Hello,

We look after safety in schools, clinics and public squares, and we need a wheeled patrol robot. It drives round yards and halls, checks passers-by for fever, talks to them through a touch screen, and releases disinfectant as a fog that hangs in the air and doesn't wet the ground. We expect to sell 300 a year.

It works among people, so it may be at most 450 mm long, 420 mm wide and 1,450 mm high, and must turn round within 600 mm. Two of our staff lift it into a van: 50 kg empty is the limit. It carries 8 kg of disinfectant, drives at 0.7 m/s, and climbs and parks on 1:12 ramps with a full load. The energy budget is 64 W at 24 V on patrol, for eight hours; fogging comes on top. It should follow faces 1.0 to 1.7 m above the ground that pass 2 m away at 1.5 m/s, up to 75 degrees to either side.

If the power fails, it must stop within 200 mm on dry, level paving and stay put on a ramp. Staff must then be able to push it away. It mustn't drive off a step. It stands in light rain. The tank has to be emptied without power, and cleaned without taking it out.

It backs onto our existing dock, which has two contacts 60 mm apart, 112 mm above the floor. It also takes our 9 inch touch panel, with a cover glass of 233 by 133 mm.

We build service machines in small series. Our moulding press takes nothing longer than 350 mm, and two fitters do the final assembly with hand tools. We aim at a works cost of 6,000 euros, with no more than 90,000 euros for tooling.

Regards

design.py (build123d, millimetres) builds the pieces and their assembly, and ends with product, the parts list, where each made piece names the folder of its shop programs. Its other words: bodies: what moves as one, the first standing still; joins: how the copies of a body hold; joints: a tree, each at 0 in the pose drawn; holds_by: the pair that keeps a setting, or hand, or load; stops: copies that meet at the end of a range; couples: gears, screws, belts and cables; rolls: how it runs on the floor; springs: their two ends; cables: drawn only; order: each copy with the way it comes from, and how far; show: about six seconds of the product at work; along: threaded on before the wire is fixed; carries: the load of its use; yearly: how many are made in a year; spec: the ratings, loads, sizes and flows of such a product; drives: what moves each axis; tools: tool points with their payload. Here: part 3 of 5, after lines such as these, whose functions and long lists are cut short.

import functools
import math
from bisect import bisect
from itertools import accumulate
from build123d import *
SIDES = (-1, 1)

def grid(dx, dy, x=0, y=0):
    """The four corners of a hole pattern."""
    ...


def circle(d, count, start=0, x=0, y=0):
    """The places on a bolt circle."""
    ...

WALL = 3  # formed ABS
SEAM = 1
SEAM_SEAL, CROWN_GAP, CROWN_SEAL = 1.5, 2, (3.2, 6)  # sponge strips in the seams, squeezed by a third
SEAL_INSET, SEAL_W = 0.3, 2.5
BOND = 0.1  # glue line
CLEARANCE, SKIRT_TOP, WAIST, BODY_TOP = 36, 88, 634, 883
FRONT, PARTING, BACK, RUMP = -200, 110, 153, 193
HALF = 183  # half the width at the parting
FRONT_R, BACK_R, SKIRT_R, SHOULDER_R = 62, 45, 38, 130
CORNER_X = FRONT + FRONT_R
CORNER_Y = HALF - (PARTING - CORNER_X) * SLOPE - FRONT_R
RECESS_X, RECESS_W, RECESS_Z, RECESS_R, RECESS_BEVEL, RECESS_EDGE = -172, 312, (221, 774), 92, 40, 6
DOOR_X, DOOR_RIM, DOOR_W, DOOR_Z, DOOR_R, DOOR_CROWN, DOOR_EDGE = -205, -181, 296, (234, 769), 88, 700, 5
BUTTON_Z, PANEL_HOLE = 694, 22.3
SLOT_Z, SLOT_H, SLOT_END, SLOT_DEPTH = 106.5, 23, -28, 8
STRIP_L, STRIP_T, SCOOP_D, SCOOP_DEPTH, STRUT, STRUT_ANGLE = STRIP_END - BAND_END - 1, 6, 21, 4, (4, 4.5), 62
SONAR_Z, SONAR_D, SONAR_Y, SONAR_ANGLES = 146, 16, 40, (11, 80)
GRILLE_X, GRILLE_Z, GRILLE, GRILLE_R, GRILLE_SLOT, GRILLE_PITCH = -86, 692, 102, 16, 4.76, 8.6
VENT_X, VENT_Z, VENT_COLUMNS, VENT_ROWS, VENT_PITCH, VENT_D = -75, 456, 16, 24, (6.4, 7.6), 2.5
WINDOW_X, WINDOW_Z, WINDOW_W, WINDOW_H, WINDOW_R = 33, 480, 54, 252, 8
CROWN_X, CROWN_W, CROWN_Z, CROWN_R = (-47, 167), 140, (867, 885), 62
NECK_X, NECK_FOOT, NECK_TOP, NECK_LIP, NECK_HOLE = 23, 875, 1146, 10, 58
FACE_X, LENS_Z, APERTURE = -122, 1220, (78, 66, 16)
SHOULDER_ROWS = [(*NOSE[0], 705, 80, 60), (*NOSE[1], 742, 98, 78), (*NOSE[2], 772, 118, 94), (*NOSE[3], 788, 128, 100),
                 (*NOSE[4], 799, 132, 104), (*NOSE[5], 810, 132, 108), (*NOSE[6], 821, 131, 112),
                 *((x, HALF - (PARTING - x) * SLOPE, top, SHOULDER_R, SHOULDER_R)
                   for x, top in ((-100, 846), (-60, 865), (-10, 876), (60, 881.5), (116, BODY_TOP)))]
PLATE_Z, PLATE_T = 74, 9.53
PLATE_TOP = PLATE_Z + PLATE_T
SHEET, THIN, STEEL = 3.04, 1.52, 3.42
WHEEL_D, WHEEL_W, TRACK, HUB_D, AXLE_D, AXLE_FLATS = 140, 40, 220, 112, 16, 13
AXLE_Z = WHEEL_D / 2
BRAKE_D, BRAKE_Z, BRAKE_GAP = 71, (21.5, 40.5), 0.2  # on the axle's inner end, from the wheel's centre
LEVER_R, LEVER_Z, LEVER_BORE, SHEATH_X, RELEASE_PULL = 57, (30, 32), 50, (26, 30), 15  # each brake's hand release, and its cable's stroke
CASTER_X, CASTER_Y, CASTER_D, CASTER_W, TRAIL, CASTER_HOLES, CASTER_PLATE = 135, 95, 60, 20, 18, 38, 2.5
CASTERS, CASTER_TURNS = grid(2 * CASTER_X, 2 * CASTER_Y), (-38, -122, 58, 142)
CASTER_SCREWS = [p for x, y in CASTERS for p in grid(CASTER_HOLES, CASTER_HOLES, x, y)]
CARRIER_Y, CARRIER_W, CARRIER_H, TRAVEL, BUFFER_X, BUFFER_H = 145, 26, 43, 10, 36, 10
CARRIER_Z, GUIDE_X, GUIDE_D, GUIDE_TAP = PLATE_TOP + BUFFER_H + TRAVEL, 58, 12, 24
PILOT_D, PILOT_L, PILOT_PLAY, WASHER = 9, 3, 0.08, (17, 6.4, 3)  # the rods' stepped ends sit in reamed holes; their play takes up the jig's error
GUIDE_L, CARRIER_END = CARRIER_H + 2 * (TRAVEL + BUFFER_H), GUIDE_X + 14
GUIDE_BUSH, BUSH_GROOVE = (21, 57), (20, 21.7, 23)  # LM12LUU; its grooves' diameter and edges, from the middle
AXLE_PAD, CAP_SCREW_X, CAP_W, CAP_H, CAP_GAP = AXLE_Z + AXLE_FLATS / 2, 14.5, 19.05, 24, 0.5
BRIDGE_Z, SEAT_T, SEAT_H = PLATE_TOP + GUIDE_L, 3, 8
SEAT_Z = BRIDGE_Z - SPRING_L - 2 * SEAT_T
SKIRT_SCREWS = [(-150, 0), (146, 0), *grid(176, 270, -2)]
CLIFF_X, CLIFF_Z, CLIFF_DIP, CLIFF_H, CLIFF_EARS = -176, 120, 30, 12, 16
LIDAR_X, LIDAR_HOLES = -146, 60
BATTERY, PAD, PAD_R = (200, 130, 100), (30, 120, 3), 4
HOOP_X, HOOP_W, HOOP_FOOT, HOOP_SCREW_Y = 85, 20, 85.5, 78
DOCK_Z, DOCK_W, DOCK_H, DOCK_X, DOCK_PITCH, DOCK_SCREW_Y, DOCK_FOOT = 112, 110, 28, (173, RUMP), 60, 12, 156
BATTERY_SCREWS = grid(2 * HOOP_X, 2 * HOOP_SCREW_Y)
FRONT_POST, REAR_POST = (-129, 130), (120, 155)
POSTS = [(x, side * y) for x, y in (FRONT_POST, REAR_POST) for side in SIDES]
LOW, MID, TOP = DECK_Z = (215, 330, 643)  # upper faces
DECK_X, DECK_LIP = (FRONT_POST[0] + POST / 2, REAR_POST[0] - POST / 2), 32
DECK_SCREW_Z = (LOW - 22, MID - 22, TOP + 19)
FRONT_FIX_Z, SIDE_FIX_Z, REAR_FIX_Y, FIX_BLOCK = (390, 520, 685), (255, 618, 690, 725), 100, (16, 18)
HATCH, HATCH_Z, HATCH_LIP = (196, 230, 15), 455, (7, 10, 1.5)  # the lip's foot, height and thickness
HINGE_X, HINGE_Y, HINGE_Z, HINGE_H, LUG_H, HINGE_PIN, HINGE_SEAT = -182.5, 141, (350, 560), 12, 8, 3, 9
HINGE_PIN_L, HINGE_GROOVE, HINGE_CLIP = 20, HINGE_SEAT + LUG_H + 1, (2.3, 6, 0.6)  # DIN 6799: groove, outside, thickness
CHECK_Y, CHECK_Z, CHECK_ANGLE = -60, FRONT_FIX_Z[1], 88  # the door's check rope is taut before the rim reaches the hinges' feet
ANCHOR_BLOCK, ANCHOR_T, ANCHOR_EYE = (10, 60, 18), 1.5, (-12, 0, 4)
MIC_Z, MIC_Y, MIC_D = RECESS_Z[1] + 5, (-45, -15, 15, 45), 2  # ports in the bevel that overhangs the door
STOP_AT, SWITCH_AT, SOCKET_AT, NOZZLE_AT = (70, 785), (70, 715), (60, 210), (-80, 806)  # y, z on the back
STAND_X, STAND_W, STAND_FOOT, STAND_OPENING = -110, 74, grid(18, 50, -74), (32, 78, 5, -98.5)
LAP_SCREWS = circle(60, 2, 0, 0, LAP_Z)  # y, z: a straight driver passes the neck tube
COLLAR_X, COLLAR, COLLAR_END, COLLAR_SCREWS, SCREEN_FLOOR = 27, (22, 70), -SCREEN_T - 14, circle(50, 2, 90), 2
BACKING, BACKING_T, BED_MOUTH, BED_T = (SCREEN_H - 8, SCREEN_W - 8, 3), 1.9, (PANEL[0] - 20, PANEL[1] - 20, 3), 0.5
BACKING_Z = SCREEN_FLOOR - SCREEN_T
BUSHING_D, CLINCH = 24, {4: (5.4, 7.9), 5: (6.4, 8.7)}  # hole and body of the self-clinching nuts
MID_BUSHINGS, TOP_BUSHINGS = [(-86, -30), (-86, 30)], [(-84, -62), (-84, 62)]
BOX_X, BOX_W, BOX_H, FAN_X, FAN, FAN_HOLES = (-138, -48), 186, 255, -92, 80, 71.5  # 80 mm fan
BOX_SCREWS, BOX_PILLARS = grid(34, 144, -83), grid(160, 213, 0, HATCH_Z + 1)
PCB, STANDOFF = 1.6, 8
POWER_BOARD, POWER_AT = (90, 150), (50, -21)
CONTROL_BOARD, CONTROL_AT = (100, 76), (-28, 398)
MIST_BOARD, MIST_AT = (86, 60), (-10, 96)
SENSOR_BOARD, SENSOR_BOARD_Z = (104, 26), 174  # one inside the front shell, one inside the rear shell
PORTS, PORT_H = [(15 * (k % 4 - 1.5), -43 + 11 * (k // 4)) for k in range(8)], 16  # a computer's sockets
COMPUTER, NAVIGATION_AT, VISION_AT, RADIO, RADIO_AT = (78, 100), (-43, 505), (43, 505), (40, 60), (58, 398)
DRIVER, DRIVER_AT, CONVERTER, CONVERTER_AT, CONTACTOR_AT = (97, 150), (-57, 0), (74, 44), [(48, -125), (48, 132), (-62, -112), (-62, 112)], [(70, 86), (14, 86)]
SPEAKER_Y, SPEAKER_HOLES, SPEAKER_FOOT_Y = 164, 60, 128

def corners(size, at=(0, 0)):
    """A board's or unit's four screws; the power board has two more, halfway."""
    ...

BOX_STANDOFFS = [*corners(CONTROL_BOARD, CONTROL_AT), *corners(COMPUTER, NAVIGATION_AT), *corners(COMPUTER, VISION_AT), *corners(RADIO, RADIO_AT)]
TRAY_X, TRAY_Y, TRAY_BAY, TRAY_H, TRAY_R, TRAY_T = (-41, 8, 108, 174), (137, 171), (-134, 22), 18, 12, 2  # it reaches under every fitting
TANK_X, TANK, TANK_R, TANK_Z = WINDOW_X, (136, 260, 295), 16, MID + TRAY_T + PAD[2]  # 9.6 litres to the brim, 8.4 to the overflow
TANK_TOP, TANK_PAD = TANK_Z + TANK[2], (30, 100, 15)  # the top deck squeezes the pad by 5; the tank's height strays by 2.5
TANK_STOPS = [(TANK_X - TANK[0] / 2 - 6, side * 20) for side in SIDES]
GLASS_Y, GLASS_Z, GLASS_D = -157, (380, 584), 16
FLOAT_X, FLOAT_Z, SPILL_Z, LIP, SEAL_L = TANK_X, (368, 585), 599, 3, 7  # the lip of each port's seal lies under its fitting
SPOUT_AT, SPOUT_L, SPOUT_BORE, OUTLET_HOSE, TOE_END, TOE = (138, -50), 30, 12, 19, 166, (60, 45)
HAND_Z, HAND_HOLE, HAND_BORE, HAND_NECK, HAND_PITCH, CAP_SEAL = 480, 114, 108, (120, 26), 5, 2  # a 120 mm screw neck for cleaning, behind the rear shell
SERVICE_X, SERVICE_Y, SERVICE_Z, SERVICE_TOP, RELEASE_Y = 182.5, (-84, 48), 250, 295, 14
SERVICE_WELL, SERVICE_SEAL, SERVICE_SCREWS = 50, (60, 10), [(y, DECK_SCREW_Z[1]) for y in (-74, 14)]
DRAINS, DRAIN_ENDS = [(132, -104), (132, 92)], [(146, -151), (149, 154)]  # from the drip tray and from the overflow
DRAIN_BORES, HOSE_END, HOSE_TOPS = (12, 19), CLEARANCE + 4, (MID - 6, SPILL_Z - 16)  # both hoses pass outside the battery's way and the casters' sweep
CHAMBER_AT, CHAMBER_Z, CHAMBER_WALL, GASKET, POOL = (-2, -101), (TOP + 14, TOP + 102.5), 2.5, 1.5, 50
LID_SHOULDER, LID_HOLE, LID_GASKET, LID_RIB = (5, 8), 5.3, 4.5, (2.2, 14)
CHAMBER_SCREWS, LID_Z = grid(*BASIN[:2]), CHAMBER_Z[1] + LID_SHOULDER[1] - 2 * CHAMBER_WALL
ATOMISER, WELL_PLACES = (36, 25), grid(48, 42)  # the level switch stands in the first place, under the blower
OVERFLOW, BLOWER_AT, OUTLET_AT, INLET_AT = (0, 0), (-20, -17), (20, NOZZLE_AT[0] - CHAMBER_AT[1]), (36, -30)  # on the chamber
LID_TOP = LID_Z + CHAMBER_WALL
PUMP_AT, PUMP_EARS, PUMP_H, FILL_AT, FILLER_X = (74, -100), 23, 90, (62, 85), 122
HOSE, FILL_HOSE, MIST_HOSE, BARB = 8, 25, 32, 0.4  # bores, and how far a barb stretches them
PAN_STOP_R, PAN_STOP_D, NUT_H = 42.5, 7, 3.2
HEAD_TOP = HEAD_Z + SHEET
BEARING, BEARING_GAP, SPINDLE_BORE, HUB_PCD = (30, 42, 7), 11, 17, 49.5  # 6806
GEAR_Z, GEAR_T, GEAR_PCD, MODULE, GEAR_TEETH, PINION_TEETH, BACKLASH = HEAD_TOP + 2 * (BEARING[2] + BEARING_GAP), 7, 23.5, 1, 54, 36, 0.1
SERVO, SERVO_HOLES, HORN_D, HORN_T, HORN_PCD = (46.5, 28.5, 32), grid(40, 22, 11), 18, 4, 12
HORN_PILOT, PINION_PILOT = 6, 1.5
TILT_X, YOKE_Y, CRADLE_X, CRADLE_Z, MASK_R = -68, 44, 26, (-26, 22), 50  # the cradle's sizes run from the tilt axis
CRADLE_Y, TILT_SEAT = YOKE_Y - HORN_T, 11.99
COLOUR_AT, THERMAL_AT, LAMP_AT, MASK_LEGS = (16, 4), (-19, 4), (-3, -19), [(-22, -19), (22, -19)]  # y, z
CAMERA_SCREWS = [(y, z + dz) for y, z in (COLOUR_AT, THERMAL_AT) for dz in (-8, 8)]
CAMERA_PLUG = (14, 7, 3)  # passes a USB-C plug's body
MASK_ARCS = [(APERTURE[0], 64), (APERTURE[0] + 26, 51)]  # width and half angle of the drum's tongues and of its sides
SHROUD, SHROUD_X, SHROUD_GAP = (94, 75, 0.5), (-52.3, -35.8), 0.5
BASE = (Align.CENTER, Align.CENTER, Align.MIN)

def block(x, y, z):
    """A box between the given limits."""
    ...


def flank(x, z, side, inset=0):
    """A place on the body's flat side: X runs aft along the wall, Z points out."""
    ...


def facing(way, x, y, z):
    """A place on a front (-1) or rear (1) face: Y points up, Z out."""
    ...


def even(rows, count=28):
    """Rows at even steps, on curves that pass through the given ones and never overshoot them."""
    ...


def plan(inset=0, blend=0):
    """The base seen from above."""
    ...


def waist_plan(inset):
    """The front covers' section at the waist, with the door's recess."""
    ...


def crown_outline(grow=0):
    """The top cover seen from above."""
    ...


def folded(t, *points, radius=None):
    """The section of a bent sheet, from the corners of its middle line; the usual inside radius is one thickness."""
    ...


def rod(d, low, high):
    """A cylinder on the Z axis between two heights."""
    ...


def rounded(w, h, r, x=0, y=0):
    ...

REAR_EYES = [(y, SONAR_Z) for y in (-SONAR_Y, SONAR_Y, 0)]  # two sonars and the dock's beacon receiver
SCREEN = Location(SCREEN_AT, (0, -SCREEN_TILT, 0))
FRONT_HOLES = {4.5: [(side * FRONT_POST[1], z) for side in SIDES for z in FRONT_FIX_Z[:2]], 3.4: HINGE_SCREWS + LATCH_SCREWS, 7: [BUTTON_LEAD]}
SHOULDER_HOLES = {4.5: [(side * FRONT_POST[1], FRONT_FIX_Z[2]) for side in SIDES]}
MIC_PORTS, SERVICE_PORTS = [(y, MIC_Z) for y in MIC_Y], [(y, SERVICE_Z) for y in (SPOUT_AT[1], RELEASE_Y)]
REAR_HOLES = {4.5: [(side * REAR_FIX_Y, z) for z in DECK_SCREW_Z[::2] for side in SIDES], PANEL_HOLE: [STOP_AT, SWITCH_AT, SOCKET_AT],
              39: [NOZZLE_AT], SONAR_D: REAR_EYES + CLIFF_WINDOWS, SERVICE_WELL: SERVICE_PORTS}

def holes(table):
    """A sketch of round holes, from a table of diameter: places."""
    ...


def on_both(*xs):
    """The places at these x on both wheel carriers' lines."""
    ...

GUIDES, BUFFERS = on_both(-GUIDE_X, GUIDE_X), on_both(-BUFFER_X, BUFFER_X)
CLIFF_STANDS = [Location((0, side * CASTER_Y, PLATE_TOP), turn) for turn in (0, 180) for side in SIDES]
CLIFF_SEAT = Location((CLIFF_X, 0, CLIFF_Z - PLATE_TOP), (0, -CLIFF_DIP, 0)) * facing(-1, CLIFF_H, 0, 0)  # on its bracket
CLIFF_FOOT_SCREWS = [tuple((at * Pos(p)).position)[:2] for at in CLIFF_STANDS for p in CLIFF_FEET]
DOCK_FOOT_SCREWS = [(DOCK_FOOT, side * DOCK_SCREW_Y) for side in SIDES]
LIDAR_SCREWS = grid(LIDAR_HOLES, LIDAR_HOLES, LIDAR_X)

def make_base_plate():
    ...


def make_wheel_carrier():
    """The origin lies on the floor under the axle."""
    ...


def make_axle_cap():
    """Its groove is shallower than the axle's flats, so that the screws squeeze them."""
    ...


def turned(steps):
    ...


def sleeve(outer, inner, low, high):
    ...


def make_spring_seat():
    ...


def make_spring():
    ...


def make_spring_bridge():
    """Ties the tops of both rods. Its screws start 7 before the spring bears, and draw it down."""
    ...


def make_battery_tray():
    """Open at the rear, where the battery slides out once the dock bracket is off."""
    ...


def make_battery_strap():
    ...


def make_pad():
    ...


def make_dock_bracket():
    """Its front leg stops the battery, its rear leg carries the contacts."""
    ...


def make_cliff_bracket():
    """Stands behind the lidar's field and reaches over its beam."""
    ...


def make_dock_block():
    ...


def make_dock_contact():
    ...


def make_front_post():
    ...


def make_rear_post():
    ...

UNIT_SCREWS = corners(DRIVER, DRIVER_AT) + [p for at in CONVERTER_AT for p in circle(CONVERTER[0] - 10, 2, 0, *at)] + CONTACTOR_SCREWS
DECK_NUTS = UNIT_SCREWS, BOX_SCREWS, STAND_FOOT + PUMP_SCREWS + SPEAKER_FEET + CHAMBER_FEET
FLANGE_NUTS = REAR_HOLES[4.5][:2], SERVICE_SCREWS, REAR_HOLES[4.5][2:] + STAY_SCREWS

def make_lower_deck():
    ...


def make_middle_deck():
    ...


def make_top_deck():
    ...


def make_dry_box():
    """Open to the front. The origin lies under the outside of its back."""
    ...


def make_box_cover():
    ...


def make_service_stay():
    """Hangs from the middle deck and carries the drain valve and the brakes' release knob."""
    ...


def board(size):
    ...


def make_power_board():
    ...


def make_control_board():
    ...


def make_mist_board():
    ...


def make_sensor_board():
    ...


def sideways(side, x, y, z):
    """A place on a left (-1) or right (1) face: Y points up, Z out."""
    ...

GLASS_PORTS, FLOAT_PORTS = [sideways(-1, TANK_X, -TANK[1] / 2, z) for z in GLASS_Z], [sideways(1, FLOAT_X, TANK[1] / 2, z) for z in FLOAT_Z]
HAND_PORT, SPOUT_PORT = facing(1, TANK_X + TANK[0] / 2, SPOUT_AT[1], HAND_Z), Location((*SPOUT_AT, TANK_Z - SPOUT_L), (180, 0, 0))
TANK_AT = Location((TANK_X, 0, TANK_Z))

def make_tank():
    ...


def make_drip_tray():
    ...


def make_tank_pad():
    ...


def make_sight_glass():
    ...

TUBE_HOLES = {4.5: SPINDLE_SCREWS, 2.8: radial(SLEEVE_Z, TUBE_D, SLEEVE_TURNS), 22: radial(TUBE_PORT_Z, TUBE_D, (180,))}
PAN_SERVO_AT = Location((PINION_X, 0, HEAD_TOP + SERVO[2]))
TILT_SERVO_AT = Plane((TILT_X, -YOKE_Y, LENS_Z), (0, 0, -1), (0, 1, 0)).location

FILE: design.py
def make_cradle():
    """Carries both cameras. The origin lies on the tilt axis."""
    x, y = CRADLE_X - SHEET / 2, CRADLE_Y - SHEET / 2
    with BuildPart() as cradle:
        extrude(Plane.XY.offset(sum(CRADLE_Z) / 2) * folded(SHEET, (-13, -y), (x, -y), (x, y), (-13, y)), (CRADLE_Z[1] - CRADLE_Z[0]) / 2, both=True)
        extrude(Plane.YZ * holes({3.4: CAMERA_SCREWS + MASK_LEGS, 7: [LAMP_AT]}), CRADLE_X, mode=Mode.SUBTRACT)
        for at in (COLOUR_AT, THERMAL_AT):
            extrude(Plane.YZ * rounded(*CAMERA_PLUG, *at), CRADLE_X, mode=Mode.SUBTRACT)
        extrude(Plane.XZ * holes({2.9: circle(HORN_PCD, 4)}), CRADLE_Y, mode=Mode.SUBTRACT)
        extrude(Plane.XZ * holes({5: [(0, 0)]}), -CRADLE_Y, mode=Mode.SUBTRACT)
    return cradle.part


def make_lens_mask():
    """A black drum behind the face's aperture. Its tongues stay under the shroud at any tilt, and pass between the yoke's legs."""
    with BuildPart() as mask:
        for width, angle in MASK_ARCS:
            Cylinder(MASK_R, width, 2 * angle, rotation=(90, 0, 180 - angle), align=(Align.NONE, Align.NONE, Align.CENTER))
        Cylinder(MASK_R - 2.5, 2 * APERTURE[0], rotation=(90, 0, 0), mode=Mode.SUBTRACT)
        extrude(Plane.YZ.offset(CRADLE_X - SHEET) * holes({7: MASK_LEGS}), -2 * MASK_R)
        extrude(Plane.YZ.offset(-34) * holes({14: [LAMP_AT]}), -MASK_R)
        extrude(Plane.XZ * holes({2 * MASK_R: [(0, 0)]}), APERTURE[0], both=True, mode=Mode.INTERSECT)
        extrude(Plane.YZ * holes({28.6: [COLOUR_AT], 20.6: [THERMAL_AT], 10.2: [LAMP_AT]}), -2 * MASK_R, mode=Mode.SUBTRACT)
        extrude(Plane.YZ.offset(CRADLE_X - SHEET) * holes({2.4: MASK_LEGS}), -9, mode=Mode.SUBTRACT)
    return mask.part


def make_face_shroud():
    """Half of a frame behind the aperture, which closes the room between the flat face and the drum. The origin lies on the tilt axis."""
    with BuildPart() as shroud:
        with BuildSketch(Plane.YZ.offset(SHROUD_X[0])):
            RectangleRounded(*SHROUD)
            RectangleRounded(*APERTURE, mode=Mode.SUBTRACT)
            split(bisect_by=Plane.XZ.offset(-BOND), keep=Keep.BOTTOM)
        extrude(amount=SHROUD_X[1] - SHROUD_X[0])
        Cylinder(MASK_R + SHROUD_GAP, 2 * SHROUD[0], rotation=(90, 0, 0), mode=Mode.SUBTRACT)
    return shroud.part


# ================================================================ Bought parts
def hexagon(flats, low, high):
    with BuildPart() as prism:
        with BuildSketch(Plane.XY.offset(low)):
            RegularPolygon(flats / 2, 6, major_radius=False)
        extrude(amount=high - low)
    return prism.part


def stack(solids, hollows=()):
    """A bought part drawn simply: solids joined, less its hollows."""
    with BuildPart() as unit:
        for solid in solids:
            add(solid)
        for hollow in hollows:
            add(hollow, mode=Mode.SUBTRACT)
    return unit.part


def slab(w, h, r, low, high, x=0, y=0):
    with BuildPart() as prism:
        extrude(Plane.XY.offset(low) * rounded(w, h, r, x, y), high - low)
    return prism.part


def rods(d, places, low, high):
    return [Pos(x, y) * rod(d, low, high) for x, y in places]


@functools.cache
def screw(standard):
    """Socket cap, button head or tapping screw; the shank points to -Z."""
    kind, size = standard.split()
    d, length = map(float, size.split("x"))
    head, height = {"ISO4762": (1.5 * d + (1 if d >= 3 else 0.75), d), "ISO7380": (1.9 * d, 0.55 * d), "TAPPING": (1.9 * d, 0.83 * d)}[kind]
    tip = (0.1 * d, 0.8 * d) if kind == "TAPPING" else (0.38 * d, 0.12 * d)
    with BuildPart() as bolt:
        with BuildSketch(Plane.XZ):
            with BuildLine():
                rim, crown = (head / 2, height * {"ISO4762": 0.9, "ISO7380": 0.15, "TAPPING": 0.5}[kind]), (head * {"ISO4762": 0.45, "ISO7380": 0.22, "TAPPING": 0.33}[kind], height)
                Polyline(crown, (0, height), (0, -length), (tip[0], -length), (d / 2, tip[1] - length), (d / 2, 0), (head / 2, 0), rim)
                RadiusArc(crown, rim, head / 2)
            make_face()
        revolve(axis=Axis.Z)
        add(hexagon(d * (0.8 if kind == "ISO4762" else 0.62), height * 0.45, height), mode=Mode.SUBTRACT)
    return bolt.part


def pillar(length):
    """A hexagon spacer, M4 male and female."""
    return stack([hexagon(7, 0, length), rod(4, -6, 0)], [rod(4, length - 10, length)])


def nut(d, flats, height):
    return stack([hexagon(flats, 0, height)], [rod(d, 0, height)])


def clinch_nut(d):
    return stack([rod(CLINCH[d][1], 0, 2), rod(CLINCH[d][0], -0.9, 0)], [rod(d, -1, 2)])


def make_hub_stator():
    """Axle with its flats and the wound core. The origin is the wheel's centre; Z points away from the carrier."""
    end, shoulder = TRACK / 2 - CARRIER_Y - CAP_W / 2 - 1, TRACK / 2 - CARRIER_Y + CARRIER_W / 2
    with BuildPart() as stator:
        add([rod(AXLE_D, end, -20), rod(15, -20, BRAKE_Z[1]), rod(92, -9, 9)])
        with PolarLocations(40, 27):
            Box(14, 3, 18, mode=Mode.SUBTRACT)
        for side in SIDES:
            add(block((-10, 10), sorted((side * AXLE_FLATS / 2, side * 10)), (end, shoulder)), mode=Mode.SUBTRACT)
        add(rod(8, end, -12), mode=Mode.SUBTRACT)
    return stator.part

def make_hub_rotor():
    """Rim with the magnet ring, and two side covers that hold the bearings."""
    with BuildPart() as rotor:
        Cylinder(HUB_D / 2, WHEEL_W - 1)
        chamfer(rotor.edges().filter_by(GeomType.CIRCLE), 1.5)
        add([rod(93.5, -12, 12), rod(24, -17, 17), rod(17, -20, 20)], mode=Mode.SUBTRACT)
    return rotor.part


def make_hub_brake():
    """Coil body and armature, keyed to the axle. Without current its springs press the armature on the lining; drawn released."""
    lugs = [block(sorted(side * x for x in SHEATH_X), (15, LEVER_R + 6), (LEVER_Z[0] - 3, LEVER_Z[1] + 3)) for side in SIDES]  # for the cable's sheath, either hand
    wire = facing(1, 0, LEVER_R, sum(LEVER_Z) / 2) * rod(2.5, -SHEATH_X[1], SHEATH_X[1])
    return stack([rod(BRAKE_D, *BRAKE_Z), *lugs], [rod(15, *BRAKE_Z), wire, sleeve(BRAKE_D + 2, BRAKE_D - 2, BRAKE_Z[0] + 4, BRAKE_Z[0] + 4.5),
                                                   sleeve(BRAKE_D + 1, LEVER_BORE - 0.1, LEVER_Z[0] - 0.05, LEVER_Z[1] + 0.05)])


def make_brake_lever():
    """The brake's hand release: a ramp ring that lifts the armature when it is turned. The brake's springs turn it back."""
    return stack([rod(BRAKE_D - 1, *LEVER_Z), block((-4, 4), (0, LEVER_R + 4), LEVER_Z)], [rod(LEVER_BORE, *LEVER_Z)])


def make_release_control():
    """Its shoulder bears on the stay at z = 0; both cables leave its head downward."""
    collar = -15 - RELEASE_PULL
    return stack([rod(22, 0, 7), hexagon(27, -5, 0), slab(24, 24, 3, -42, -5)], [rod(14, collar, -10), rod(8.1, -10, 7), block((-7, 7), (-12, 3), (-40, collar))])


def make_release_knob():
    return stack([rod(13.9, -15 - RELEASE_PULL, -10 - RELEASE_PULL), rod(8, -10 - RELEASE_PULL, 12.5), Pos(0, 0, 12.5) * turned(([(20, 4)], []))])


def make_tyre():
    with BuildPart() as tyre:
        Cylinder(WHEEL_D / 2, WHEEL_W)
        fillet(tyre.edges().filter_by(GeomType.CIRCLE), 9)
        Hole(HUB_D / 2)
        with Locations((0, 0, -6), (0, 0, 6)):
            add(sleeve(WHEEL_D + 2, WHEEL_D - 3, -1, 1), mode=Mode.SUBTRACT)
    return tyre.part


def make_caster_plate():
    return stack([slab(50, 50, 5, -CASTER_PLATE, 0), rod(34, -7, 0), rod(10, -12, 0), rod(15, -13, -11.1)], rods(5.5, grid(CASTER_HOLES, CASTER_HOLES), -3, 0))


def make_caster_fork():
    axle = (TRAIL, CASTER_D / 2 - PLATE_Z)
    with BuildPart() as fork:
        with BuildSketch(Plane.XZ):
            Polygon((-12, -9), (axle[0] - 7, axle[1] - 3), (axle[0] + 7, axle[1]), (13, -9), align=None)
            with Locations(axle):
                Circle(8)
        extrude(amount=CASTER_W / 2 + 3, both=True)
        Box(80, CASTER_W + 2, 160, mode=Mode.SUBTRACT)
        add(sleeve(38, 10.1, -11, -7.05))
        extrude(Plane.XZ * holes({6: [axle]}), CASTER_W / 2 + 4.5, both=True)
    return fork.part


def make_caster_wheel():
    with BuildPart() as wheel:
        Cylinder(CASTER_D / 2, CASTER_W)
        fillet(wheel.edges().filter_by(GeomType.CIRCLE), 4)
        with Locations((0, 0, -CASTER_W / 2), (0, 0, CASTER_W / 2)):
            Cylinder(22, 2, mode=Mode.SUBTRACT)
        with PolarLocations(16, 10):
            Box(8, 5, CASTER_W, mode=Mode.SUBTRACT)
        Cylinder(7, CASTER_W + 1.8)
        Hole(3.05)
    return wheel.part


def buffer(height):
    return stack([rod(15, 0, height), rod(5, -5, 0)])


GUIDE_THREADS = (-PILOT_L, GUIDE_TAP - PILOT_L), (GUIDE_L + PILOT_L, GUIDE_L + PILOT_L - GUIDE_TAP)


def make_guide_rod():
    pilots = Pos(0, 0, -PILOT_L) * turned(([(PILOT_D - PILOT_PLAY, GUIDE_L + 2 * PILOT_L)], []))
    return stack([rod(GUIDE_D, 0, GUIDE_L), pilots], [rod(6, *sorted(ends)) for ends in GUIDE_THREADS])


def make_guide_bush():
    (d, length), (root, *edges) = GUIDE_BUSH, BUSH_GROOVE
    grooves = [sleeve(d + 2, root, *sorted(side * z for z in edges)) for side in SIDES]
    return stack([sleeve(d - 0.01, GUIDE_D + 0.04, -length / 2, length / 2)], grooves)


def make_bush_ring():
    return stack([sleeve(26, BUSH_GROOVE[0], 0, 1.2)], [block((0, 14), (-1.5, 1.5), (0, 1.2))])


def make_seam_seal():
    """Stuck on the rear shell's edge, from the skirt to the top cover. The origin lies on the floor under the seam."""
    with BuildPart() as seal:
        with BuildSketch(Plane.YZ):
            RectangleRounded(2 * HALF - 1, 2 * BODY_TOP - 1, SHOULDER_R - 0.5)
            RectangleRounded(2 * (HALF - WALL), 2 * (BODY_TOP - WALL), SHOULDER_R - WALL, mode=Mode.SUBTRACT)
            with Locations((CROWN_W / 2 + CROWN_SEAL[0] - BOND, SKIRT_TOP + SEAM)):
                Rectangle(HALF, BODY_TOP, align=Align.MIN, mode=Mode.INTERSECT)
        extrude(amount=SEAM_SEAL / 2, both=True)
    return seal.part


def make_waist_seal():
    """Stuck on the front shell's upper edge."""
    with BuildPart() as seal:
        with BuildSketch():
            add(waist_plan(SEAL_INSET))
            add(waist_plan(SEAL_INSET + SEAL_W), mode=Mode.SUBTRACT)
            split(bisect_by=Plane.YZ.offset(PARTING - SEAM_SEAL / 2), keep=Keep.BOTTOM)
        extrude(amount=SEAM_SEAL / 2, both=True)
    return seal.part


def make_skirt_seal():
    """Stuck on the skirt's edge, all round."""
    with BuildPart() as seal:
        with BuildSketch():
            add(plan(SEAL_INSET))
            add(plan(SEAL_INSET + SEAL_W), mode=Mode.SUBTRACT)
        extrude(amount=SEAM_SEAL / 2, both=True)
    return seal.part


def make_hatch_lip():
    """A gutter round the service hatch, which leads what runs down behind the door past the opening."""
    foot, height, t = HATCH_LIP
    with BuildPart() as lip:
        for grow, low, high in ((foot, 0, t), (t, 0, height), (foot - 2, height - t, height)):
            add(slab(HATCH[0] + 2 * grow, HATCH[1] + 2 * grow, HATCH[2] + grow, low, high))
        add(slab(*HATCH, 0, height), mode=Mode.SUBTRACT)
    return lip.part


def make_cord_anchor():
    """A tab with an eye for the check rope. The origin lies under its screw."""
    x, _, z = ANCHOR_EYE
    return stack([slab(23, 12, 4, 0, ANCHOR_T, -5.5), slab(3, 9, 1, 0, z + 4, x)], [rod(4.5, 0, ANCHOR_T), facing(1, *ANCHOR_EYE) * rod(4, -2, 2)])


def make_crown_seal():
    """Stuck round the top cover, where it follows the edge of the roof's opening."""
    crest = [(x, top - (0.3 if x < CROWN_X[0] + 20 else 1.8)) for x, _, top, *_ in even(SHOULDER_ROWS) if CROWN_X[0] - 25 < x < BACK - BACK_R]
    crest += [(BACK - BACK_R * (1 - math.sin(k / 5)), BODY_TOP - 1.8 - BACK_R * (1 - math.cos(k / 5))) for k in range(5)]
    with BuildPart() as seal:
        with BuildSketch(Plane.XZ):
            Polygon(*((x, z - CROWN_SEAL[1]) for x, z in crest[:-1]), *crest[::-1], align=None)
        extrude(amount=HALF, both=True)
        with BuildSketch():
            add(crown_outline(CROWN_SEAL[0] - BOND))
            add(crown_outline(-BOND), mode=Mode.SUBTRACT)
        extrude(amount=BODY_TOP, mode=Mode.INTERSECT)
    return seal.part


def make_lidar():
    return stack([slab(76, 76, 10, 0, 13), rod(66, 13, 38)], rods(3, grid(LIDAR_HOLES, LIDAR_HOLES), 0, 8))


def make_cliff_sensor():
    return stack([slab(2 * CLIFF_EARS + 8, 12, 4, 0, 2), slab(22, 12, 2, 0, CLIFF_H)], rods(3.4, circle(2 * CLIFF_EARS, 2), 0, 2))


def make_sonar():
    return stack([rod(SONAR_D + 2, 0, 1), rod(SONAR_D - 0.1, -16, 0)], [sleeve(SONAR_D - 2, SONAR_D - 3, 0.5, 1)])


def make_battery():
    with BuildPart() as pack:
        Box(*BATTERY, align=BASE)
        fillet(pack.edges(), 4)
    return pack.part


def finned(size, height, screws, ends=(0, 0)):
    """A boxed unit on a 3 mm foot, with cooling fins along Y."""
    w, h = size[0] - 2 * ends[0], size[1] - 2 * ends[1]
    with BuildPart() as unit:
        add([slab(*size, 3, 0, 3), slab(w, h, 3, 0, height)])
        with Locations((0, 0, height)), GridLocations(7, 0, int(w / 7) - 1, 1):
            Box(4, h, 10, mode=Mode.SUBTRACT)
        add(rods(4.5, screws, 0, 3), mode=Mode.SUBTRACT)
    return unit.part


def make_motor_driver():
    return finned(DRIVER, 31, corners(DRIVER), (0, 11))


def make_converter():
    return finned(CONVERTER, 26, circle(CONVERTER[0] - 10, 2), (11, 0))


def make_contactor():
    return stack([slab(54, 14, 5, 0, 3), slab(32, 32, 3, 0, 42)], rods(4.5, circle(44, 2), 0, 3))


def make_computer():
    return stack([board(COMPUTER), Pos(0, 6, PCB) * finned((58, 56), 24, [(0, 0)]), slab(61, 23, 1, PCB, PORT_H, 0, -37.5)],
                 [slab(12, 5, 1, PORT_H - 1, PORT_H, *at) for at in PORTS])


def make_radio():
    return stack([board(RADIO), slab(30, 36, 1, PCB, 7)])


def fan(size, depth, pitch, hole):
    with BuildPart() as unit:
        add(slab(size, size, 4, 0, depth))
        add([sleeve(size - 4, size * 0.4, 0, depth), *rods(hole, grid(pitch, pitch), 0, depth)], mode=Mode.SUBTRACT)
        with Locations((0, 0, depth / 2)), PolarLocations(size * 0.32, 7):
            Box(size * 0.3, depth * 0.7, 1, rotation=(35, 0, 0))
        Box(size - 2, 3, 1.5, align=BASE)
    return unit.part


def make_speaker():
    """The flange's face is z = 0; the magnet lies toward -Z."""
    cone = lambda low, high, small, large: Solid.make_cone(small / 2, large / 2, high - low, Plane.XY.offset(low))
    return stack([slab(72, 72, 7, -5, 0), cone(-17, -5, 40, 66), rod(44, -29, -17)], [cone(-12, 0, 20, 62), *rods(3, grid(SPEAKER_HOLES, SPEAKER_HOLES), -5, 0)])


def panel_body(depth):
    """The M22 barrel and flange of a panel fitting."""
    return [rod(26, 0, 1.5), rod(22, -10, 0), rod(20, -depth, -10)]


def make_push_button():
    return stack(panel_body(18), [sleeve(22, 19, 0.5, 1.5)])


def make_stop_button():
    with BuildPart() as button:
        add(rod(40, 10, 20))
        fillet(button.edges().group_by(Axis.Z)[-1], 6)
        add([rod(20, 0, 10), *panel_body(40)])
    return button.part


def make_charge_socket():
    return stack(panel_body(24), rods(3.5, circle(9, 3), -9, 1.5))


def make_hinge_pin():
    root, outside, t = HINGE_CLIP
    return stack([rod(HINGE_PIN, 0, HINGE_PIN_L)], [sleeve(outside, root, HINGE_GROOVE, HINGE_GROOVE + t + 0.05)])


def make_hinge_clip():
    """Keeps the door's lug on its pin"""
    root, outside, t = HINGE_CLIP
    return stack([sleeve(outside, root, 0, t)], [block((-outside, 0), (-0.4 * root, 0.4 * root), (0, t))])


def make_latch():
    return stack([slab(12, 50, 4, 0, 5), slab(12, 26, 2, 0, 11), rod(8, 0, 13.7), Pos(0, 0, 13.7) * Solid.make_sphere(3.9)], rods(3, circle(40, 2, 90), 0, 5))


def barb(d):
    """The end of a fitting's stem, which catches behind its seal."""
    return Solid.make_cone(d / 2 - 0.5, d / 2 + 0.7, 3, Plane.XY.offset(-SEAL_L - 3))


def make_glass_elbow():
    """Pushed into the tank along -Z; the sight glass leaves along +Y. A cleaning plug sits in its outer face."""
    reach = -GLASS_Y - TANK[1] / 2
    up = Plane((0, 0, reach), (1, 0, 0), (0, 1, 0))
    return stack([barb(12), rod(12, -SEAL_L, LIP), rod(20, LIP, reach - 8), up * slab(24, 24, 3, -14, 18)],
                 [rod(6, -10, reach), up * rod(8, -4, 8), up * rod(GLASS_D - 0.08, 8, 18), sleeve(11, 10, reach + 11, reach + 12), hexagon(5, reach + 9, reach + 12)])


def make_float_switch():
    return stack([hexagon(24, LIP, LIP + 6), rod(20, -SEAL_L, LIP), barb(20), rod(16, -60, -10)])


def make_tank_inlet():
    return stack([barb(20), rod(20, -SEAL_L, LIP), rod(34, LIP, LIP + 3), rod(FILL_HOSE + BARB, LIP, 36)], [rod(14, -10, 36), rod(FILL_HOSE - 4, LIP + 3, 36)])


def grommet(hole, bore, length, lip=1.5):
    """Rubber, a little larger than its hole; the lip stands on z = 0."""
    return stack([rod(1.1 * hole + 2, 0, lip), rod(1.03 * hole, -length, 0)], [rod(bore, -length, lip)])


def make_drain_valve():
    """A coupling whose sprung poppet opens while the service hose is plugged in. Its shoulder bears on the stay at z = 0; its barb stands under the spout."""
    reach = SPOUT_AT[0] - SERVICE_X + SHEET
    up = Plane((0, 0, reach), (1, 0, 0), (0, 1, 0))
    return stack([rod(22, reach, 14), hexagon(27, -5, 0), up * slab(26, 26, 3, -13, 13), up * rod(OUTLET_HOSE + BARB, 13, 38)],
                 [rod(SPOUT_BORE + 2, reach - 8, 14), up * rod(SPOUT_BORE, 0, 38)])


def make_tank_neck():
    """Its pilot sits in the hand hole, and its flange is spin-welded to the tank."""
    return stack([rod(HAND_HOLE - 0.4, -WALL, 0), rod(HAND_NECK[0] + 7, 0, 4), rod(HAND_NECK[0], 0, HAND_NECK[1])], [rod(HAND_BORE, -WALL, HAND_NECK[1])])


def make_tank_cap():
    """The origin lies on the neck's lip, over which the seal is squeezed by a fifth."""
    d, top = HAND_NECK[0], 0.8 * CAP_SEAL
    with BuildPart() as cap:
        add(rod(d + 7, -18, top + 3))
        add(rods(4, circle(d + 6, 12), -18, top + 3))
        add(rod(d, -18, top), mode=Mode.SUBTRACT)
    return cap.part


def make_overflow_elbow():
    """Vents the tank, and leads an overfill to the floor. Its bore is wider than the inlet's, so the level can't rise to the mist chamber's lid."""
    reach = DRAINS[1][0] - TANK_X - TANK[0] / 2
    up = Plane((0, 0, reach), (1, 0, 0), (0, 1, 0))
    return stack([barb(20), rod(20, -SEAL_L, reach), rod(28, LIP, LIP + 3), up * slab(24, 24, 1.5, -13, 13), up * rod(DRAIN_BORES[1] + BARB, -36, -13)],
                 [rod(17, -10, reach + 9), up * rod(16.5, -36, 0)])


def make_tray_drain():
    return stack([rod(20, 0, 1), rod(DRAIN_BORES[0] + BARB, -24, 0)], [rod(10, -24, 1)])


def make_pump():
    """Stands on the deck: it sucks through the stem under it and delivers at the top."""
    top, stem = PUMP_H, TANK_TOP - 12 - TOP
    return stack([slab(14, 2 * PUMP_EARS + 12, 6, 0, 3), rod(32, 0, top), rod(HOSE + BARB, top, top + 16), rod(12, stem, 0)],
                 [*rods(4.5, circle(2 * PUMP_EARS, 2, 90), 0, 3), rod(HOSE - 0.08, stem, stem + 12), rod(5, stem, top + 16)])


def make_atomiser():
    """Disc and oscillator potted in one can; the lead leaves through its stem."""
    d, height = ATOMISER
    return stack([rod(d, 0, height), rod(12, -9, 0)], [rod(16, height - 3, height)])


def make_level_switch():
    """Its reed closes once the pool stands 14 over the atomisers."""
    return stack([hexagon(19, 0, 5), rod(12, -9, 0), rod(8, 0, 52), rod(24, 28, 48), rod(13, 50, 52)])


def make_chamber_screw():
    d, length = LID_SHOULDER
    return stack([rod(9, 0, 4), rod(d, -length, 0), rod(4, -length - 8, -length)], [hexagon(2.5, 1.5, 4)])


def make_filler():
    return stack([rod(46, 0, 1.5), rod(34, -20, 0), rod(FILL_HOSE + BARB, -48, -20)], [rod(30, -12, 1.5), rod(FILL_HOSE - 4, -48, 0)])


def make_filler_cap():
    return stack([rod(30, -12, 1.5)], [slab(7, 18, 3, -5, 1.5, side * 6) for side in SIDES])


def hose(bore, wall, start, end, way, straight, reach=1):
    """Leaves its first barb upward and meets the second along way."""
    start, end, way = Vector(start), Vector(end), Vector(way)
    rise = straight + (end.Z - start.Z) * (way.Z < 0)
    with BuildPart() as pipe:
        with BuildLine() as route:
            first, last = Line(start, start + (0, 0, rise)), Line(end - way * straight, end)
            if way.Z > 0:
                Spline(first @ 1, last @ 0, tangents=[(0, 0, 1), way], tangent_scalars=[reach, reach])
            else:
                TangentArc(first @ 1, last @ 0, tangent=(0, 0, 1))
        with BuildSketch(Plane(start)):
            Circle(bore / 2 + wall)
            Circle(bore / 2, mode=Mode.SUBTRACT)
        sweep(path=route.wire())
    return pipe.part


def drain_hose(k):
    """From the skirt's floor up through the base plate, then inward to its barb."""
    with BuildPart() as pipe:
        with BuildLine() as route:
            first, last = Line((*DRAIN_ENDS[k], HOSE_END), (*DRAIN_ENDS[k], DOCK_Z)), Line((*DRAINS[k], MID - 40), (*DRAINS[k], HOSE_TOPS[k]))
            Spline(first @ 1, last @ 0, tangents=[(0, 0, 1), (0, 0, 1)])
        with BuildSketch(Plane(first @ 0)):
            Circle(DRAIN_BORES[k] / 2 + 2)
            Circle(DRAIN_BORES[k] / 2, mode=Mode.SUBTRACT)
        sweep(path=route.wire())
    return pipe.part


def on_lid(x, y, z=0):
    return CHAMBER_AT[0] + x, CHAMBER_AT[1] + y, LID_TOP + z


def make_fill_hose():
    return hose(FILL_HOSE, 3, (*FILL_AT, TOP + 3), (FILLER_X, 0, CROWN_Z[1] - 28), (0, 0, 1), 24)


def make_feed_hose():
    return hose(HOSE, 2, (*PUMP_AT, TOP + PUMP_H + 3), on_lid(*INLET_AT, 3), (0, 0, -1), 15)


def make_mist_hose():
    """Rises from the lid and slopes nowhere toward the nozzle, so that drops run back."""
    start = on_lid(*OUTLET_AT, 3)
    with BuildPart() as pipe:
        with BuildLine() as route:
            FilletPolyline(start, (start[0], *NOZZLE_AT), (DECK_X[1], *NOZZLE_AT), radius=MIST_HOSE)
        with BuildSketch(Plane(start)):
            Circle(MIST_HOSE / 2 + 2)
            Circle(MIST_HOSE / 2, mode=Mode.SUBTRACT)
        sweep(path=route.wire())
    return pipe.part


def hose_clip(d):
    return stack([rod(d + 1.6, -4, 4), block((-2, 2), (0, d / 2 + 4), (-4, 4))], [rod(d, -4, 4)])


def make_servo():
    """The origin lies under the horn."""
    return stack([slab(SERVO[0], SERVO[1], 3, -SERVO[2], 0, 11)], [rod(8.1, -8, 0), *rods(2.7, SERVO_HOLES, -SERVO[2], 0)])


def make_horn():
    return stack([rod(HORN_D, 0.1, HORN_T), rod(8, -8, 0.1)], [rod(HORN_PILOT, HORN_T - 2, HORN_T), *rods(2.5, circle(HORN_PCD, 4), 0, HORN_T)])


def camera(size, lens):
    """Its back, with the USB-C socket, is z = 0; it looks along +Z."""
    front = CRADLE_X - SHEET + MASK_R - 3
    glass = Pos(0, 0, front - 1 - lens) * Solid.make_sphere(lens, angle1=71)
    hollows = [rod(lens - 4, front - 2, front), slab(8.4, 2.6, 1.2, 0, 6), *rods(3, circle(16, 2, 90), 0, 7)]
    return stack([stack([slab(size, size, 2, 0, 38), rod(lens, 38, front)], hollows), glass])


# ================================================================ Places
FLIP = Rot(180, 0, 0)


def copies(piece, places):
    return [at * piece for at in places]


def above(points, z):
    return [Pos(x, y, z) for x, y in points]


def below(points, z):
    return [Pos(x, y, z) * FLIP for x, y in points]


def upright(way, x, points):
    return [facing(way, x, y, z) for y, z in points]


def within(places, *inner):
    """The inner places, repeated at each of the outer ones."""
    return [at * step for at in places for step in inner]


def on_door(y, z, inset):
    """A place on the door's curve, with Z pointing out."""
    return Location((DOOR_X + DOOR_CROWN, 0, z), -math.degrees(math.asin(y / (DOOR_CROWN - inset)))) * facing(-1, inset - DOOR_CROWN, 0, 0)


CARRIERS, GUIDE_BUSHES = above(on_both(0), 0), above(GUIDES, CARRIER_Z + CARRIER_H / 2)
WHEELS = [sideways(-side, 0, side * TRACK / 2, AXLE_Z) for side in SIDES]
CLIFFS, EYES = within(CLIFF_STANDS, CLIFF_SEAT), upright(1, RUMP, REAR_EYES)
SENSOR_BOARDS = [facing(1, FRONT + WALL + BOND, 0, SENSOR_BOARD_Z), facing(-1, RUMP - WALL - BOND, 0, SENSOR_BOARD_Z)]
STRUTS = [Location((CORNER_X, side * CORNER_Y, SLOT_Z), -side * STRUT_ANGLE) * Location((SLOT_DEPTH - FRONT_R - STRUT[1] / 2 - 0.3, 0, 0), (90, 0, 0)) for side in SIDES]
FORKS = [Location((x, y, PLATE_Z), turn) for (x, y), turn in zip(CASTERS, CASTER_TURNS)]
ROLLERS = within(FORKS, sideways(1, TRAIL, 0, CASTER_D / 2 - PLATE_Z))
DECK_SCREWS = [facing(way, x + way * SHEET, side * y, z) for z in DECK_SCREW_Z
               for way, x, y in ((1, DECK_X[0], FRONT_POST[1]), (-1, DECK_X[1], REAR_POST[1])) for side in SIDES]
BLOCKS = [Location((DECK_X[1], side * REAR_POST[1], z), (90 - 90 * side, 0, 0)) for z in SIDE_FIX_Z for side in SIDES]
FRONT_FIXINGS, REAR_FIXINGS = FRONT_HOLES[4.5] + SHOULDER_HOLES[4.5], REAR_HOLES[4.5]
HINGES = [Pos(HINGE_X, HINGE_Y, z) for z in HINGE_Z]
HINGE_PINS = within(HINGES, Pos(0, 0, HINGE_H / 2 - HINGE_SEAT))
WINDOW = flank(WINDOW_X, WINDOW_Z, -1, WALL + BOND)
CONTACTS = upright(-1, DOCK_X[1] + 3, [(side * DOCK_PITCH / 2, DOCK_Z) for side in SIDES])
FITTINGS = [facing(-1, DOOR_X, 0, BUTTON_Z), *upright(1, BACK, [SWITCH_AT, STOP_AT]), facing(1, RUMP, *SOCKET_AT)]
SPEAKERS = [sideways(side, GRILLE_X, side * (SPEAKER_Y - THIN), GRILLE_Z) for side in SIDES]
BOARD_X, BOX_FRONT = BOX_X[1] - STANDOFF, BOX_X[1] - THIN - 85
POWER, MIST = Pos(*POWER_AT, LOW - SHEET + STANDOFF), Pos(*MIST_AT, TOP - SHEET + STANDOFF)
CONTROL, NAVIGATION, VISION, MODEM = upright(-1, BOARD_X, [CONTROL_AT, NAVIGATION_AT, VISION_AT, RADIO_AT])
DECK_STANDOFFS = above(corners(POWER_BOARD, POWER_AT), LOW - SHEET) + above(corners(MIST_BOARD, MIST_AT), TOP - SHEET)
STANDOFFS = DECK_STANDOFFS + upright(-1, BOX_X[1], BOX_STANDOFFS)
BUSHINGS = below(MID_BUSHINGS, MID - SHEET) + below(TOP_BUSHINGS, TOP - SHEET)
NUTS = [*(at for flat, flange, z in zip(DECK_NUTS, FLANGE_NUTS, DECK_Z) for at in below(flat, z - SHEET) + upright(-1, DECK_X[1] - SHEET, flange)),
        *above(TANK_STOPS, TOP), *upright(-1, STAND_X - 1.5 * SHEET, LAP_SCREWS)]
DOOR_BLOCK = on_door(CHECK_Y, CHECK_Z, WALL + BOND + ANCHOR_BLOCK[0]) * facing(-1, 0, 0, 0).inverse()
ANCHORS = [facing(-1, RECESS_X, -FRONT_POST[1], CHECK_Z), DOOR_BLOCK * facing(1, 0, 0, 0) * Rot(0, 0, 180)]
FRONT_SCREWS = [facing(-1, RECESS_X - ANCHOR_T * (at == (-FRONT_POST[1], CHECK_Z)), *at) for at in FRONT_FIXINGS]
BEVEL = Vector(0, 0, 1).rotate(Axis.Y, RECESS_BEVEL)  # into the shoulder, above the door
MICROPHONES = Plane((RECESS_X + (WALL + BOND - (MIC_Z - RECESS_Z[1]) * BEVEL.Z) / BEVEL.X, 0, MIC_Z), (0, 1, 0), BEVEL).location
DRAIN_VALVE, RELEASE = SERVICES = upright(1, SERVICE_X - SHEET, SERVICE_PORTS)
ROD_ENDS = below(GUIDES, PLATE_Z), above(GUIDES, BRIDGE_Z + STEEL)
FAN_AT = sideways(-1, FAN_X, -BOX_W / 2, VENT_Z)
LID, WELLS = Pos(*CHAMBER_AT, LID_Z), within([Pos(*CHAMBER_AT)], *above(WELL_PLACES, CHAMBER_Z[0] + CHAMBER_WALL))
STUDS = within([SCREEN * Pos(COLLAR_X, 0)], *below(COLLAR_SCREWS, BACKING_Z + BACKING_T))
PAN_BEARINGS = [Pos(NECK_X, 0, HEAD_TOP + k * (BEARING[2] + BEARING_GAP)) for k in range(2)]
HORNS = [PAN_SERVO_AT * Rot(0, 0, 180 / PINION_TEETH), TILT_SERVO_AT]
TILT_AT, TILT_BEARING = Pos(TILT_X, 0, LENS_Z), sideways(1, TILT_X, YOKE_Y, LENS_Z)
ANTENNAS = [flank(x, 695, 1, WALL + BOND + 1) for x in (-10, 25, 60)]

if __name__ == "__main__":
    assembly = Compound(children=[
        Pos(0, 0, PLATE_Z) * make_base_plate(),  # Base plate-1
        *copies(make_caster_plate(), above(CASTERS, PLATE_Z)),  # Caster plate
        *copies(make_caster_fork(), FORKS),  # Caster fork
        *copies(make_caster_wheel(), ROLLERS),  # Caster wheel

        *copies(screw("ISO7380 5x8"), below(CASTER_SCREWS, PLATE_Z - CASTER_PLATE)),  # Caster screw
        *copies(make_cliff_bracket(), CLIFF_STANDS),  # Cliff bracket
        *copies(screw("ISO7380 4x8"), above(CLIFF_FOOT_SCREWS, PLATE_TOP + SHEET)),  # Cliff foot screw
        *copies(make_cliff_sensor(), CLIFFS),  # Cliff sensor
        *copies(screw("ISO7380 3x6"), within(CLIFFS, *above(circle(2 * CLIFF_EARS, 2), 2))),  # Cliff screw
        *copies(pillar(PLATE_Z - CLEARANCE - WALL), below(SKIRT_SCREWS, PLATE_Z)),  # Skirt pillar
        *copies(make_wheel_carrier(), CARRIERS),  # Wheel carrier
        *copies(make_guide_bush(), GUIDE_BUSHES),  # Guide bush
        *copies(make_bush_ring(), within(GUIDE_BUSHES, Pos(0, 0, BUSH_GROOVE[1]), FLIP * Pos(0, 0, BUSH_GROOVE[1]))),  # Bush ring
        *copies(make_hub_stator(), WHEELS),  # Hub stator
        *copies(sleeve(24, 15, -17, -12), within(WHEELS, Pos(), FLIP)),  # Hub bearing
        *copies(make_hub_rotor(), WHEELS),  # Hub rotor
        *copies(make_hub_brake(), WHEELS),  # Hub brake
        *copies(make_brake_lever(), WHEELS),  # Brake lever
        *copies(sleeve(BRAKE_D - 3, 44, (WHEEL_W - 1) / 2, BRAKE_Z[0] - BRAKE_GAP), WHEELS),  # Brake lining
        *copies(make_tyre(), WHEELS),  # Tyre
        *copies(make_axle_cap(), above(on_both(0), AXLE_PAD - CAP_GAP)),  # Axle cap
        *copies(screw("ISO4762 5x35"), below(on_both(-CAP_SCREW_X, CAP_SCREW_X), AXLE_PAD - CAP_GAP - CAP_H)),  # Cap screw
        *copies(make_guide_rod(), above(GUIDES, PLATE_TOP)),  # Guide rod
        *copies(screw("ISO4762 6x25"), within(ROD_ENDS[0], Pos(0, 0, WASHER[2]))),  # Rod screw
        *copies(sleeve(*WASHER[:2], 0, WASHER[2]), ROD_ENDS[0] + ROD_ENDS[1]),  # Rod washer
        *copies(make_spring_seat(), above(on_both(0), SEAT_Z) + below(on_both(0), BRIDGE_Z)),  # Spring seat
        *copies(screw("ISO7380 4x12"), above(on_both(0), SEAT_Z + SEAT_H) + below(on_both(0), BRIDGE_Z - SEAT_H)),  # Seat screw
        *copies(make_spring(), above(on_both(0), SEAT_Z + SEAT_T)),  # Spring
        *copies(buffer(BUFFER_H), above(BUFFERS, PLATE_TOP)),  # Rebound buffer
        *copies(buffer(BUFFER_H), below(BUFFERS, BRIDGE_Z)),  # Bump buffer
        *copies(make_spring_bridge(), above(on_both(0), BRIDGE_Z)),  # Spring bridge
        *copies(screw("ISO4762 6x25"), within(ROD_ENDS[1], Pos(0, 0, WASHER[2]))),  # Bridge screw
        Pos(LIDAR_X, 0, PLATE_TOP) * make_lidar(),  # Lidar-1
        *copies(screw("ISO7380 3x16"), below(LIDAR_SCREWS, PLATE_Z)),  # Lidar screw
        Pos(0, 0, PLATE_TOP) * make_battery_tray(),  # Battery tray-1
        Pos(0, 0, PLATE_TOP + THIN) * make_battery(),  # Battery-1
        *copies(make_pad(), above(circle(2 * HOOP_X, 2), PLATE_TOP + THIN + BATTERY[2])),  # Pad
        *copies(make_battery_strap(), above(circle(2 * HOOP_X, 2), PLATE_TOP + THIN)),  # Battery strap
        *copies(screw("ISO7380 4x8"), above(BATTERY_SCREWS, PLATE_TOP + 2 * THIN)),  # Battery screw
        Pos(0, 0, PLATE_TOP) * make_dock_bracket(),  # Dock bracket-1
        facing(-1, DOCK_X[0], 0, DOCK_Z) * make_dock_block(),  # Dock block-1
        *copies(make_dock_contact(), CONTACTS),  # Dock contact
        *copies(nut(5, 8, 4.7), within(CONTACTS, Pos(0, 0, 3 + DOCK_X[1] - DOCK_X[0]))),  # Contact nut
        *copies(screw("ISO7380 4x12"), upright(-1, DOCK_X[0] - SHEET, [(side * DOCK_SCREW_Y, DOCK_Z) for side in SIDES])),  # Dock screw
        *copies(screw("ISO7380 4x8"), above(DOCK_FOOT_SCREWS, PLATE_TOP + SHEET)),  # Dock foot screw

        *copies(make_front_post(), above(POSTS[:2], PLATE_TOP)),  # Front post
        *copies(make_rear_post(), above(POSTS[2:], PLATE_TOP)),  # Rear post
        *copies(screw("ISO4762 5x20"), below(POSTS, PLATE_Z)),  # Post screw
        Pos(0, 0, LOW) * make_lower_deck(),  # Lower deck-1
        Pos(0, 0, MID) * make_middle_deck(),  # Middle deck-1
        Pos(0, 0, TOP) * make_top_deck(),  # Top deck-1
        *copies(screw("ISO4762 5x12"), DECK_SCREWS),  # Deck screw
        *copies(clinch_nut(4), NUTS),  # Deck nut
        *copies(grommet(BUSHING_D, BUSHING_D - 4, 6), BUSHINGS),  # Cable grommet
        TUBE_HOLES[22][0] * grommet(22, 18, 6),  # Neck grommet-1
        Pos(*DRIVER_AT, LOW) * make_motor_driver(),  # Motor driver-1
        Pos(*CONVERTER_AT[0], LOW) * make_converter(),  # Converter 12 V-1
        Pos(*CONVERTER_AT[1], LOW) * make_converter(),  # Converter 5 V-1
        Pos(*CONVERTER_AT[2], LOW) * make_converter(),  # Converter 24 V-1
        Pos(*CONVERTER_AT[3], LOW) * make_converter(),  # Servo converter-1
        *copies(make_contactor(), above(CONTACTOR_AT, LOW)),  # Contactor
        *copies(screw("ISO7380 4x8"), above(UNIT_SCREWS, LOW + 3)),  # Unit screw
        *copies(sleeve(4.2, 3, 0, STANDOFF), STANDOFFS),  # Standoff
        *copies(screw("ISO7380 3x6"), within(STANDOFFS, Pos(0, 0, STANDOFF + PCB))),  # Board screw
        POWER * make_power_board(),  # Power board-1
        MIST * make_mist_board(),  # Mist board-1
        CONTROL * make_control_board(),  # Control board-1
        *copies(make_sensor_board(), SENSOR_BOARDS),  # Sensor board
        NAVIGATION * make_computer(),  # Navigation computer-1
        VISION * make_computer(),  # Vision computer-1
        MODEM * make_radio(),  # Radio-1
        Pos(BOX_X[1], 0, MID) * make_dry_box(),  # Dry box-1
        *copies(screw("ISO7380 4x8"), above(BOX_SCREWS, MID + THIN)),  # Box screw
        *copies(pillar(85), upright(-1, BOX_X[1] - THIN, BOX_PILLARS)),  # Box pillar
        *copies(nut(4, 7, NUT_H), upright(1, BOX_X[1], BOX_PILLARS)),  # Pillar nut
        facing(-1, BOX_FRONT, 0, MID + BOX_H / 2) * make_box_cover(),  # Box cover-1
        *copies(screw("ISO7380 4x10"), upright(-1, BOX_FRONT - WALL, BOX_PILLARS)),  # Box cover screw
        FAN_AT * fan(FAN, 25, FAN_HOLES, 4.3),  # Fan-1
        *copies(screw("TAPPING 4.8x13"), within([FAN_AT], *below(grid(FAN_HOLES, FAN_HOLES), -THIN))),  # Fan screw

        Pos(0, 0, MID) * make_drip_tray(),  # Drip tray-1
        Pos(*DRAINS[0], MID + TRAY_T) * make_tray_drain(),  # Tray drain-1
        *copies(make_pad(), above(circle(70, 2, 0, TANK_X), MID + TRAY_T)),  # Pad
        TANK_AT * make_tank(),  # Tank-1
        Pos(NECK_X, 0, (TANK_TOP + TOP - SHEET - TANK_PAD[2]) / 2) * make_tank_pad(),  # Tank pad-1
        *copies(pillar(40), below(TANK_STOPS, TOP - SHEET)),  # Tank stop
        *copies(make_glass_elbow(), [GLASS_PORTS[0], GLASS_PORTS[1] * Rot(0, 0, 180)]),  # Glass elbow
        Pos(TANK_X, GLASS_Y, GLASS_Z[0] + 8) * make_sight_glass(),  # Sight glass-1
        HAND_PORT * make_tank_neck(),  # Tank neck-1
        HAND_PORT * Pos(0, 0, HAND_NECK[1]) * make_tank_cap(),  # Tank cap-1
        HAND_PORT * Pos(0, 0, HAND_NECK[1]) * sleeve(HAND_NECK[0], HAND_BORE, 0, CAP_SEAL),  # Cap seal-1
        Pos(*SPOUT_AT, MID + TRAY_T) * grommet(BUSHING_D, OUTLET_HOSE, 4),  # Tray grommet-1
        Location() * make_service_stay(),  # Service stay-1
        *copies(screw("ISO7380 4x10"), upright(1, DECK_X[1] + SHEET, SERVICE_SCREWS)),  # Service screw
        DRAIN_VALVE * make_drain_valve(),  # Drain valve-1
        Pos(*SPOUT_AT, 0) * sleeve(OUTLET_HOSE + 4, OUTLET_HOSE, SERVICE_Z + 15, MID - 4),  # Outlet hose-1
